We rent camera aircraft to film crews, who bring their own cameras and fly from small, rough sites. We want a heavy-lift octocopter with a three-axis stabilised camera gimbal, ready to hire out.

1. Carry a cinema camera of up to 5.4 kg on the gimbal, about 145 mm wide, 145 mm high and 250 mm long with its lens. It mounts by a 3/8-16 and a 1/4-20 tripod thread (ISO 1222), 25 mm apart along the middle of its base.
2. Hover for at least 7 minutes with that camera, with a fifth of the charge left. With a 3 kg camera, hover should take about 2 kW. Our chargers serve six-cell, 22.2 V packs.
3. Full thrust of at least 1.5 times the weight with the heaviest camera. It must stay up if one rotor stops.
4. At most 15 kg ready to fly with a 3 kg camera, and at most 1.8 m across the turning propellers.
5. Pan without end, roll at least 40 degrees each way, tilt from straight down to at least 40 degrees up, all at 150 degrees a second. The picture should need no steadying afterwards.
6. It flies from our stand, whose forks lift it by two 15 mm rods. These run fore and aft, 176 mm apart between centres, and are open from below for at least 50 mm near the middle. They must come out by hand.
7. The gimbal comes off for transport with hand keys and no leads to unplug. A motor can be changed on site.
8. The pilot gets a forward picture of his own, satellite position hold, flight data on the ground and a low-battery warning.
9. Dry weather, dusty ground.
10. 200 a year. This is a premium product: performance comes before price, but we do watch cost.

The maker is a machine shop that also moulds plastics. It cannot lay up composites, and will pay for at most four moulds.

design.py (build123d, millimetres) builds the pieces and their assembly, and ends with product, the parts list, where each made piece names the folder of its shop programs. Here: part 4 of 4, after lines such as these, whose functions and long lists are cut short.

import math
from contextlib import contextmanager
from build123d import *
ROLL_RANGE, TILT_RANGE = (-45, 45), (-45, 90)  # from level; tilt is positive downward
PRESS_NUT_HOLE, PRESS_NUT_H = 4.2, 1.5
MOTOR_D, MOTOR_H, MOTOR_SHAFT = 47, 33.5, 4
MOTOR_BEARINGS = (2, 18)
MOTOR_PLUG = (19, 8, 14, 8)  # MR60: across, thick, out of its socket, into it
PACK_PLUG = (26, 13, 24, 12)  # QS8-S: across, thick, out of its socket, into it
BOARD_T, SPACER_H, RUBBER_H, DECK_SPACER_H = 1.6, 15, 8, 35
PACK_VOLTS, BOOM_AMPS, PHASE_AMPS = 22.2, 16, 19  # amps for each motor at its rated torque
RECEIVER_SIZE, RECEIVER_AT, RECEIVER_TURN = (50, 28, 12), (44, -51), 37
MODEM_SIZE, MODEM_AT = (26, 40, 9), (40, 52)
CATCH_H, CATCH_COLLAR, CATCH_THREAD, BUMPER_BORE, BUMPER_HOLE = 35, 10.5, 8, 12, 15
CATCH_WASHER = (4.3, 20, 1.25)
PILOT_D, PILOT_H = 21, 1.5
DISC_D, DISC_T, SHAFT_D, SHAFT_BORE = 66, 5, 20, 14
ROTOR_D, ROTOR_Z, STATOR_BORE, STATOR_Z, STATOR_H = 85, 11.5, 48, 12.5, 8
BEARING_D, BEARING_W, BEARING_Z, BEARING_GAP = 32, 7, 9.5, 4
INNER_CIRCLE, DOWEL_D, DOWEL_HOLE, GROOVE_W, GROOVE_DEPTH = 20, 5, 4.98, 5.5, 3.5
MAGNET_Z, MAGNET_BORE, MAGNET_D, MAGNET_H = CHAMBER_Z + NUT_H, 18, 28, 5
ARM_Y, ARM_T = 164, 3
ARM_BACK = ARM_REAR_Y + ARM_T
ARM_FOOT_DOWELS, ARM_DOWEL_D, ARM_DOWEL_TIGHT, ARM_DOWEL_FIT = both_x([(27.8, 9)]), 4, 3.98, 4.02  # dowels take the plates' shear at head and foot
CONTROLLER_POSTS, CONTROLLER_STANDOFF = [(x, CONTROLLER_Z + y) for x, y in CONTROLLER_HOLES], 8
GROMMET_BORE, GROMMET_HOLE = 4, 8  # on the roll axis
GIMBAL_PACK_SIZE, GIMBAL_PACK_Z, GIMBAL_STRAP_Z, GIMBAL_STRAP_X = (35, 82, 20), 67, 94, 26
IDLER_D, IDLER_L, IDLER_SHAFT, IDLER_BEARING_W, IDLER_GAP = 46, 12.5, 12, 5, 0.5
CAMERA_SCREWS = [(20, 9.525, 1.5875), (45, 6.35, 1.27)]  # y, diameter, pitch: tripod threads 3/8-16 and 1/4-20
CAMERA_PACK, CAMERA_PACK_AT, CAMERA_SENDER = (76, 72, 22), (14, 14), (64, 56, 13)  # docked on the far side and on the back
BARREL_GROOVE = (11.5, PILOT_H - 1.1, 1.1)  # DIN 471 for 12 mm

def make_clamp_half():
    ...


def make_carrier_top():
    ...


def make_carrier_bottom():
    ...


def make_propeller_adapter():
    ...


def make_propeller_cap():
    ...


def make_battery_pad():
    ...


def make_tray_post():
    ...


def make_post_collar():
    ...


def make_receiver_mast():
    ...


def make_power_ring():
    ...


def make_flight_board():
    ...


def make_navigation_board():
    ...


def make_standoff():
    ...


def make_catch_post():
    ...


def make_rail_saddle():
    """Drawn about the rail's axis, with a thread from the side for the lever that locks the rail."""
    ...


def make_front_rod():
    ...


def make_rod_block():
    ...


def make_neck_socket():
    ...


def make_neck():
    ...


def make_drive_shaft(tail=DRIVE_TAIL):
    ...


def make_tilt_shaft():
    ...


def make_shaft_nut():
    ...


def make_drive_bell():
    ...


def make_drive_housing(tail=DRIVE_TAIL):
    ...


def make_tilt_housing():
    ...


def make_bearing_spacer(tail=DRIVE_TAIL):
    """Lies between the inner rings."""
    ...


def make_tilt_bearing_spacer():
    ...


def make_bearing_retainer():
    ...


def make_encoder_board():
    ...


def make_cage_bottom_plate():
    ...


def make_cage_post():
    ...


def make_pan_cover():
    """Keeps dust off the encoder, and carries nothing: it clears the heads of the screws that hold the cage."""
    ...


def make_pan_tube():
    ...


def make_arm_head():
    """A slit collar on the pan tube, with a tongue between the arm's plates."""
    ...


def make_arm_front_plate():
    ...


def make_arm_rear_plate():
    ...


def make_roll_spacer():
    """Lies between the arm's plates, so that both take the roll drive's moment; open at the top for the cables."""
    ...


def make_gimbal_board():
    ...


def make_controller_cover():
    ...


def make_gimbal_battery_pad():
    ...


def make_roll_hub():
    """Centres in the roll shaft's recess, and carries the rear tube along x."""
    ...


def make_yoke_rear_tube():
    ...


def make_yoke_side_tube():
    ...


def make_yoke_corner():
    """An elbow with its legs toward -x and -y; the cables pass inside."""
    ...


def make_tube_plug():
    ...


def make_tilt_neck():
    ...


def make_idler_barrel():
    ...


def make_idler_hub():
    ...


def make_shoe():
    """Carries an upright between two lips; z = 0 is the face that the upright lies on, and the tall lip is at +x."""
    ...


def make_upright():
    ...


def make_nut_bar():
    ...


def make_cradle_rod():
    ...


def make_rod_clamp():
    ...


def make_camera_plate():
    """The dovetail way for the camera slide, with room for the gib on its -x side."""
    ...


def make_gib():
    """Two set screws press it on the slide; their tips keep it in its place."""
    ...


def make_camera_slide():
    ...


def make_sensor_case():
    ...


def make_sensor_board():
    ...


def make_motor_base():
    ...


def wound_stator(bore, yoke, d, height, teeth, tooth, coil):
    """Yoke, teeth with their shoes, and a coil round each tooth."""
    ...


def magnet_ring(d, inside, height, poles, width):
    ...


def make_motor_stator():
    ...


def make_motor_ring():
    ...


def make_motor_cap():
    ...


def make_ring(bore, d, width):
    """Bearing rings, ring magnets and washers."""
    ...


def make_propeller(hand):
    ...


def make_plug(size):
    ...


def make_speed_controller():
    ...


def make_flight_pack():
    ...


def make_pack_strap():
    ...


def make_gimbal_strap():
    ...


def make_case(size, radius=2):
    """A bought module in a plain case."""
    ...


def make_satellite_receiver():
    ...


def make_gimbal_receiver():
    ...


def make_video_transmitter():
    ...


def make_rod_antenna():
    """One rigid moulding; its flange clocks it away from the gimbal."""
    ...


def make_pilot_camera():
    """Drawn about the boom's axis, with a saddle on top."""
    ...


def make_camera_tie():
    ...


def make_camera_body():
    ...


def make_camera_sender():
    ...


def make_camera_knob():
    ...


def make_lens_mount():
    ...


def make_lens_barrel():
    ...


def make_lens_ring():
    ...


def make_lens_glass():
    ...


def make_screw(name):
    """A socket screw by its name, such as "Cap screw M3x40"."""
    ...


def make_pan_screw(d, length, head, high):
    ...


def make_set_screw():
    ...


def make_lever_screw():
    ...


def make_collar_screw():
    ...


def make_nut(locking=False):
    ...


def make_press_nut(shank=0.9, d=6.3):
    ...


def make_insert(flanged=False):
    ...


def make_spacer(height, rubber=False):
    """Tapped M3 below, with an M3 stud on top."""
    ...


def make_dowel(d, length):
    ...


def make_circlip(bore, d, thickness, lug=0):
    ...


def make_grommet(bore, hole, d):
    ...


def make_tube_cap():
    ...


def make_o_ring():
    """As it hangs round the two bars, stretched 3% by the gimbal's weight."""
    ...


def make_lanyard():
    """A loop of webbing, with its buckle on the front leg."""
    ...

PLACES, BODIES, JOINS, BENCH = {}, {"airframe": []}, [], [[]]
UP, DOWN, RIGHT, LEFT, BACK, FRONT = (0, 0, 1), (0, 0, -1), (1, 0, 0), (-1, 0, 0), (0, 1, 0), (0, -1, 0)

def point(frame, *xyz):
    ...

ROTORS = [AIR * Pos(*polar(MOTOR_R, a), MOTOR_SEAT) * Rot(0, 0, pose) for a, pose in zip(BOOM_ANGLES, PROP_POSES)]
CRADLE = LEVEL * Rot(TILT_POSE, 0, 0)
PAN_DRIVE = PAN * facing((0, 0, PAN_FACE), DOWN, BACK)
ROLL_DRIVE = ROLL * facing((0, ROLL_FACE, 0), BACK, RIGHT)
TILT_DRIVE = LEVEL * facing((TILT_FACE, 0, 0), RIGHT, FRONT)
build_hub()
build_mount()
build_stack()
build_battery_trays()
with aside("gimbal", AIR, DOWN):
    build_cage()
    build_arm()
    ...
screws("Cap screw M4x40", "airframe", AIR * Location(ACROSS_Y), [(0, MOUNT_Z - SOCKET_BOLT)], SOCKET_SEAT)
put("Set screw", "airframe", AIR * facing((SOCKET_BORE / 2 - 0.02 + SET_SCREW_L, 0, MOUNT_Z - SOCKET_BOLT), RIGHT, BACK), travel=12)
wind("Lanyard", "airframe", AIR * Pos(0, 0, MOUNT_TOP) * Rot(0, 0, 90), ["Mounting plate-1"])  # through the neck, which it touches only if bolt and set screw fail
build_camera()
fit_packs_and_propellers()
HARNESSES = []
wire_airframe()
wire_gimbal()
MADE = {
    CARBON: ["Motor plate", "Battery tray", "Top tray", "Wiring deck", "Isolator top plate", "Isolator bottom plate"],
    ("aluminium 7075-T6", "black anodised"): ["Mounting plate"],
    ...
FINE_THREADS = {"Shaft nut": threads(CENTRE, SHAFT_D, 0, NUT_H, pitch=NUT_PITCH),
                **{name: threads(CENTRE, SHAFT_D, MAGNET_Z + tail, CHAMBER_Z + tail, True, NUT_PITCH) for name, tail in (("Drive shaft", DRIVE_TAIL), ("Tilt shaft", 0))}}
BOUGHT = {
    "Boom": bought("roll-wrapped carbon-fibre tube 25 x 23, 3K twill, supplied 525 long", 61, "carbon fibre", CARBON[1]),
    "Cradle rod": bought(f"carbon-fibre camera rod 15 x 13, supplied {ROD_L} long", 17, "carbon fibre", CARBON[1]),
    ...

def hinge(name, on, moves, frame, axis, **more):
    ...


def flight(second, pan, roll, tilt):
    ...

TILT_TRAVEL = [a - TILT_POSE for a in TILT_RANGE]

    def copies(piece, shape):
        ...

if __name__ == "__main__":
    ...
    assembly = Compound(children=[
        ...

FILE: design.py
        *copies("Cage bottom plate", make_cage_bottom_plate()),  # Cage bottom plate
        *copies("Pan tube", make_pan_tube()),  # Pan tube
        *copies("Arm front plate", make_arm_front_plate()),  # Arm front plate
        *copies("Arm rear plate", make_arm_rear_plate()),  # Arm rear plate
        *copies("Yoke rear tube", make_yoke_rear_tube()),  # Yoke rear tube
        *copies("Yoke side tube", make_yoke_side_tube()),  # Yoke side tube
        *copies("Cradle rod", make_cradle_rod()),  # Cradle rod
        *copies("Camera plate", make_camera_plate()),  # Camera plate
        *copies("Bearing retainer", make_bearing_retainer()),  # Bearing retainer
        *copies("Clamp half", make_clamp_half()),  # Clamp half
        *copies("Carrier top", make_carrier_top()),  # Carrier top
        *copies("Carrier bottom", make_carrier_bottom()),  # Carrier bottom
        *copies("Pan cover", make_pan_cover()),  # Pan cover
        *copies("Controller cover", make_controller_cover()),  # Controller cover
        *copies("Sensor case", make_sensor_case()),  # Sensor case
        *copies("Receiver mast", make_receiver_mast()),  # Receiver mast
        *copies("Standoff", make_standoff()),  # Standoff
        *copies("Rail saddle", make_rail_saddle()),  # Rail saddle
        *copies("Front rod", make_front_rod()),  # Front rod
        *copies("Rod block", make_rod_block()),  # Rod block
        *copies("Neck socket", make_neck_socket()),  # Neck socket
        *copies("Neck", make_neck()),  # Neck
        *copies("Drive bell", make_drive_bell()),  # Drive bell
        *copies("Drive housing", make_drive_housing()),  # Drive housing
        *copies("Cage post", make_cage_post()),  # Cage post
        *copies("Arm head", make_arm_head()),  # Arm head
        *copies("Roll spacer", make_roll_spacer()),  # Roll spacer
        *copies("Tube plug", make_tube_plug()),  # Tube plug
        *copies("Tilt neck", make_tilt_neck()),  # Tilt neck
        *copies("Idler barrel", make_idler_barrel()),  # Idler barrel
        *copies("Idler hub", make_idler_hub()),  # Idler hub
        *copies("Shoe", make_shoe()),  # Shoe
        *copies("Upright", make_upright()),  # Upright
        *copies("Rod clamp", make_rod_clamp()),  # Rod clamp
        *copies("Camera slide", make_camera_slide()),  # Camera slide
        *copies("Drive shaft", make_drive_shaft()),  # Drive shaft
        *copies("Tilt shaft", make_tilt_shaft()),  # Tilt shaft
        *copies("Tilt housing", make_tilt_housing()),  # Tilt housing
        *copies("Tilt bearing spacer", make_tilt_bearing_spacer()),  # Tilt bearing spacer
        *copies("Shaft nut", make_shaft_nut()),  # Shaft nut
        *copies("Roll hub", make_roll_hub()),  # Roll hub
        *copies("Yoke corner", make_yoke_corner()),  # Yoke corner
        *copies("Catch post", make_catch_post()),  # Catch post
        *copies("Nut bar", make_nut_bar()),  # Nut bar
        *copies("Gib", make_gib()),  # Gib
        *copies("Propeller adapter", make_propeller_adapter()),  # Propeller adapter
        *copies("Propeller cap", make_propeller_cap()),  # Propeller cap
        *copies("Tray post", make_tray_post()),  # Tray post
        *copies("Post collar", make_post_collar()),  # Post collar
        *copies("Bearing spacer", make_bearing_spacer()),  # Bearing spacer
        *copies("Battery pad", make_battery_pad()),  # Battery pad
        *copies("Gimbal battery pad", make_gimbal_battery_pad()),  # Gimbal battery pad
        *copies("Power ring", make_power_ring()),  # Power ring
        *copies("Flight board", make_flight_board()),  # Flight board
        *copies("Navigation board", make_navigation_board()),  # Navigation board
        *copies("Gimbal board", make_gimbal_board()),  # Gimbal board
        *copies("Encoder board", make_encoder_board()),  # Encoder board
        *copies("Sensor board", make_sensor_board()),  # Sensor board
        *copies("Motor base", make_motor_base()),  # Motor base
        *copies("Motor stator", make_motor_stator()),  # Motor stator
        *copies("Motor cap", make_motor_cap()),  # Motor cap
        *copies("Motor ring", make_motor_ring()),  # Motor ring
        *copies("Speed controller", make_speed_controller()),  # Speed controller
        *copies("Flight pack", make_flight_pack()),  # Flight pack
        *copies("Pack plug", make_plug(PACK_PLUG)),  # Pack plug
        *copies("Motor plug", make_plug(MOTOR_PLUG)),  # Motor plug
        *copies("Set screw", make_set_screw()),  # Set screw
        *copies("Lever screw", make_lever_screw()),  # Lever screw
        *copies("Pack strap", make_pack_strap()),  # Pack strap
        *copies("Gimbal strap", make_gimbal_strap()),  # Gimbal strap
        *copies("Camera tie", make_camera_tie()),  # Camera tie
        *copies("Lanyard", make_lanyard()),  # Lanyard
        *copies("Gimbal receiver", make_gimbal_receiver()),  # Gimbal receiver
        *copies("Satellite receiver", make_satellite_receiver()),  # Satellite receiver
        *copies("Video transmitter", make_video_transmitter()),  # Video transmitter
        *copies("Rod antenna", make_rod_antenna()),  # Rod antenna
        *copies("Pilot camera", make_pilot_camera()),  # Pilot camera
        *copies("Camera body", make_camera_body()),  # Camera body
        *copies("Lens mount", make_lens_mount()),  # Lens mount
        *copies("Camera knob", make_camera_knob()),  # Camera knob
        *copies("Lens barrel", make_lens_barrel()),  # Lens barrel
        *copies("Lens ring", make_lens_ring()),  # Lens ring
        *copies("Lens glass", make_lens_glass()),  # Lens glass
        *copies("Camera battery", make_case(CAMERA_PACK, 5)),  # Camera battery
        *copies("Camera sender", make_camera_sender()),  # Camera sender
        *copies("Telemetry modem", make_case(MODEM_SIZE)),  # Telemetry modem
        *copies("Press nut", make_press_nut()),  # Press nut
        *copies("Tube cap", make_tube_cap()),  # Tube cap
        *copies("Grommet", make_grommet(GROMMET_BORE, GROMMET_HOLE, 10)),  # Grommet
        *copies("Bumper", make_grommet(BUMPER_BORE, BUMPER_HOLE, 19)),  # Bumper
        *copies("Catch washer", make_ring(*CATCH_WASHER)),  # Catch washer
        *copies("Lock nut", make_nut(locking=True)),  # Lock nut
        *copies("Broaching nut", make_press_nut(PRESS_NUT_H, 5.6)),  # Broaching nut
        *copies("Flanged insert", make_insert(flanged=True)),  # Flanged insert
        *copies("Collar screw", make_collar_screw()),  # Collar screw
        *copies("Arm dowel", make_dowel(ARM_DOWEL_D, ARM_BACK - ARM_Y)),  # Arm dowel
        *copies("Motor bearing", make_ring(MOTOR_SHAFT + 0.04, 9, 4)),  # Motor bearing
        *copies("Motor clip", make_circlip(3.2, 7, 0.6)),  # Motor clip
        *copies("Left-turning propeller", make_propeller(1)),  # Left-turning propeller
        *copies("Right-turning propeller", make_propeller(-1)),  # Right-turning propeller
        *copies("Gimbal battery", make_case(GIMBAL_PACK_SIZE)),  # Gimbal battery
        *copies("Radio receiver", make_case(RECEIVER_SIZE)),  # Radio receiver
        *copies("Large tripod screw", make_pan_screw(CAMERA_SCREWS[0][1], 10, 14, 3)),  # Large tripod screw
        *copies("Small tripod screw", make_pan_screw(CAMERA_SCREWS[1][1], 10, 12, 3)),  # Small tripod screw
        *copies("Drive stator", wound_stator(STATOR_BORE, 54, 76, STATOR_H, 24, 3, 6.6)),  # Drive stator
        *copies("Drive rotor", magnet_ring(ROTOR_D, 77, 10, 28, 7)),  # Drive rotor
        *copies("Encoder magnet", make_ring(MAGNET_BORE, MAGNET_D, MAGNET_H)),  # Encoder magnet
        *copies("Drive bearing inner", make_ring(SHAFT_D, 23.8, BEARING_W)),  # Drive bearing inner
        *copies("Drive bearing outer", make_ring(24.3, BEARING_D, BEARING_W)),  # Drive bearing outer
        *copies("Idler bearing inner", make_ring(IDLER_SHAFT, 14.9, IDLER_BEARING_W)),  # Idler bearing inner
        *copies("Idler bearing outer", make_ring(15.3, PILOT_D, IDLER_BEARING_W)),  # Idler bearing outer
        *copies("Idler circlip", make_circlip(BARREL_GROOVE[0], 14.8, 1, lug=3.3)),  # Idler circlip
        *copies("Stop dowel", make_dowel(DOWEL_D, 12)),  # Stop dowel
        *copies("Isolator ring", make_o_ring()),  # Isolator ring
        *copies("Board standoff", make_ring(3, PRESS_NUT_HOLE, CONTROLLER_STANDOFF)),  # Board standoff
        *copies("Threaded insert", make_insert()),  # Threaded insert
        *copies("Nylon nut", make_nut()),  # Nylon nut
        *copies("Nylon spacer", make_spacer(SPACER_H)),  # Nylon spacer
        *copies("Deck spacer", make_spacer(DECK_SPACER_H)),  # Deck spacer
        *copies("Rubber mount", make_spacer(RUBBER_H, rubber=True)),  # Rubber mount
        *copies("Button screw M2.5x8", make_screw("Button screw M2.5x8")),  # Button screw M2.5x8
        *copies("Button screw M3x10", make_screw("Button screw M3x10")),  # Button screw M3x10
        *copies("Button screw M3x12", make_screw("Button screw M3x12")),  # Button screw M3x12
        *copies("Button screw M3x16", make_screw("Button screw M3x16")),  # Button screw M3x16
        *copies("Button screw M3x5", make_screw("Button screw M3x5")),  # Button screw M3x5
        *copies("Button screw M3x6", make_screw("Button screw M3x6")),  # Button screw M3x6
        *copies("Button screw M3x8", make_screw("Button screw M3x8")),  # Button screw M3x8
        *copies("Button screw M4x8", make_screw("Button screw M4x8")),  # Button screw M4x8
        *copies("Cap screw M2.5x12", make_screw("Cap screw M2.5x12")),  # Cap screw M2.5x12
        *copies("Cap screw M3x10", make_screw("Cap screw M3x10")),  # Cap screw M3x10
        *copies("Cap screw M3x12", make_screw("Cap screw M3x12")),  # Cap screw M3x12
        *copies("Cap screw M3x18", make_screw("Cap screw M3x18")),  # Cap screw M3x18
        *copies("Cap screw M3x22", make_screw("Cap screw M3x22")),  # Cap screw M3x22
        *copies("Cap screw M3x25", make_screw("Cap screw M3x25")),  # Cap screw M3x25
        *copies("Cap screw M3x30", make_screw("Cap screw M3x30")),  # Cap screw M3x30
        *copies("Cap screw M3x35", make_screw("Cap screw M3x35")),  # Cap screw M3x35
        *copies("Cap screw M3x40", make_screw("Cap screw M3x40")),  # Cap screw M3x40
        *copies("Cap screw M4x40", make_screw("Cap screw M4x40")),  # Cap screw M4x40
        *copies("Countersunk screw M3x10", make_screw("Countersunk screw M3x10")),  # Countersunk screw M3x10
    ])

    product = {
        "name": "Heavy-lift octocopter with three-axis camera gimbal",
        "yearly": 200,
        "pieces": {**{name: {"folder": name.lower().replace(" ", "_"), "material": material, "finish": finish, **({"threads": FINE_THREADS[name]} if name in FINE_THREADS else {})}
                      for (material, finish), names in MADE.items() for name in names}, **BOUGHT},
        "bodies": BODIES,
        "joins": JOINS,
        "joints": [*(hinge(f"rotor {n}", "airframe", f"rotor {n}", rotor * Pos(0, 0, MOTOR_BEARINGS[1]), UP) for n, rotor in enumerate(ROTORS, 1)),
                   hinge("pan", "airframe", "pan link", PAN_DRIVE * Pos(0, 0, BEARING_Z), DOWN),
                   hinge("roll", "pan link", "yoke", ROLL_DRIVE * Pos(0, 0, BEARING_Z), UP, range=list(ROLL_RANGE)),
                   hinge("tilt", "yoke", "cradle", TILT_DRIVE * Pos(0, 0, BEARING_Z), UP, range=TILT_TRAVEL)],
        "stops": [*({"joint": "roll", "at": a, "between": ["Stop dowel-1", "Drive housing-2"]} for a in ROLL_RANGE),
                  *({"joint": "tilt", "at": a, "between": ["Stop dowel-2", "Tilt housing-1"]} for a in TILT_TRAVEL)],
        "drives": [*({"joint": f"rotor {n}", "by": [f"Motor stator-{n}", f"Motor ring-{n}"], "rated": 0.45, "peak": 0.7, "speed": 6600 * 6} for n in range(1, 9)),  # 0.024 N m/A at 19 A, and at the 29 A of the motor's 650 W
                   {"joint": "pan", "by": ["Drive rotor-1", "Drive stator-1"], "rated": 0.9, "peak": 1.5, "speed": 150},
                   {"joint": "roll", "by": ["Drive stator-2", "Drive rotor-2"], "rated": 0.9, "peak": 1.5, "speed": 150},
                   {"joint": "tilt", "by": ["Drive stator-3", "Drive rotor-3"], "rated": 0.9, "peak": 1.5, "speed": 150}],
        "tools": [{"on": "Camera slide-1", "at": point(CRADLE, 0, 0, 0), "payload_kg": 5.4}],
        "harnesses": HARNESSES,
        "order": BENCH[0],
        "show": [flight(1, 70, 0, -30), flight(2, 130, 25, 20), flight(3, 200, 0, 75), flight(4, 280, -25, 10), flight(5, 360, 0, 0)],
        "balances": True,
        "stands": False,  # it has no legs, and starts from a stand
        "spec": {"grams": 12000, "volts": PACK_VOLTS, "watts": 2000,
                 "loads": [{"on": "Motor plate-1", "newtons": 32, "way": list(UP)}, {"on": "Camera slide-1", "newtons": 106, "way": list(DOWN)}]},  # full thrust; the payload at 2 g
    }
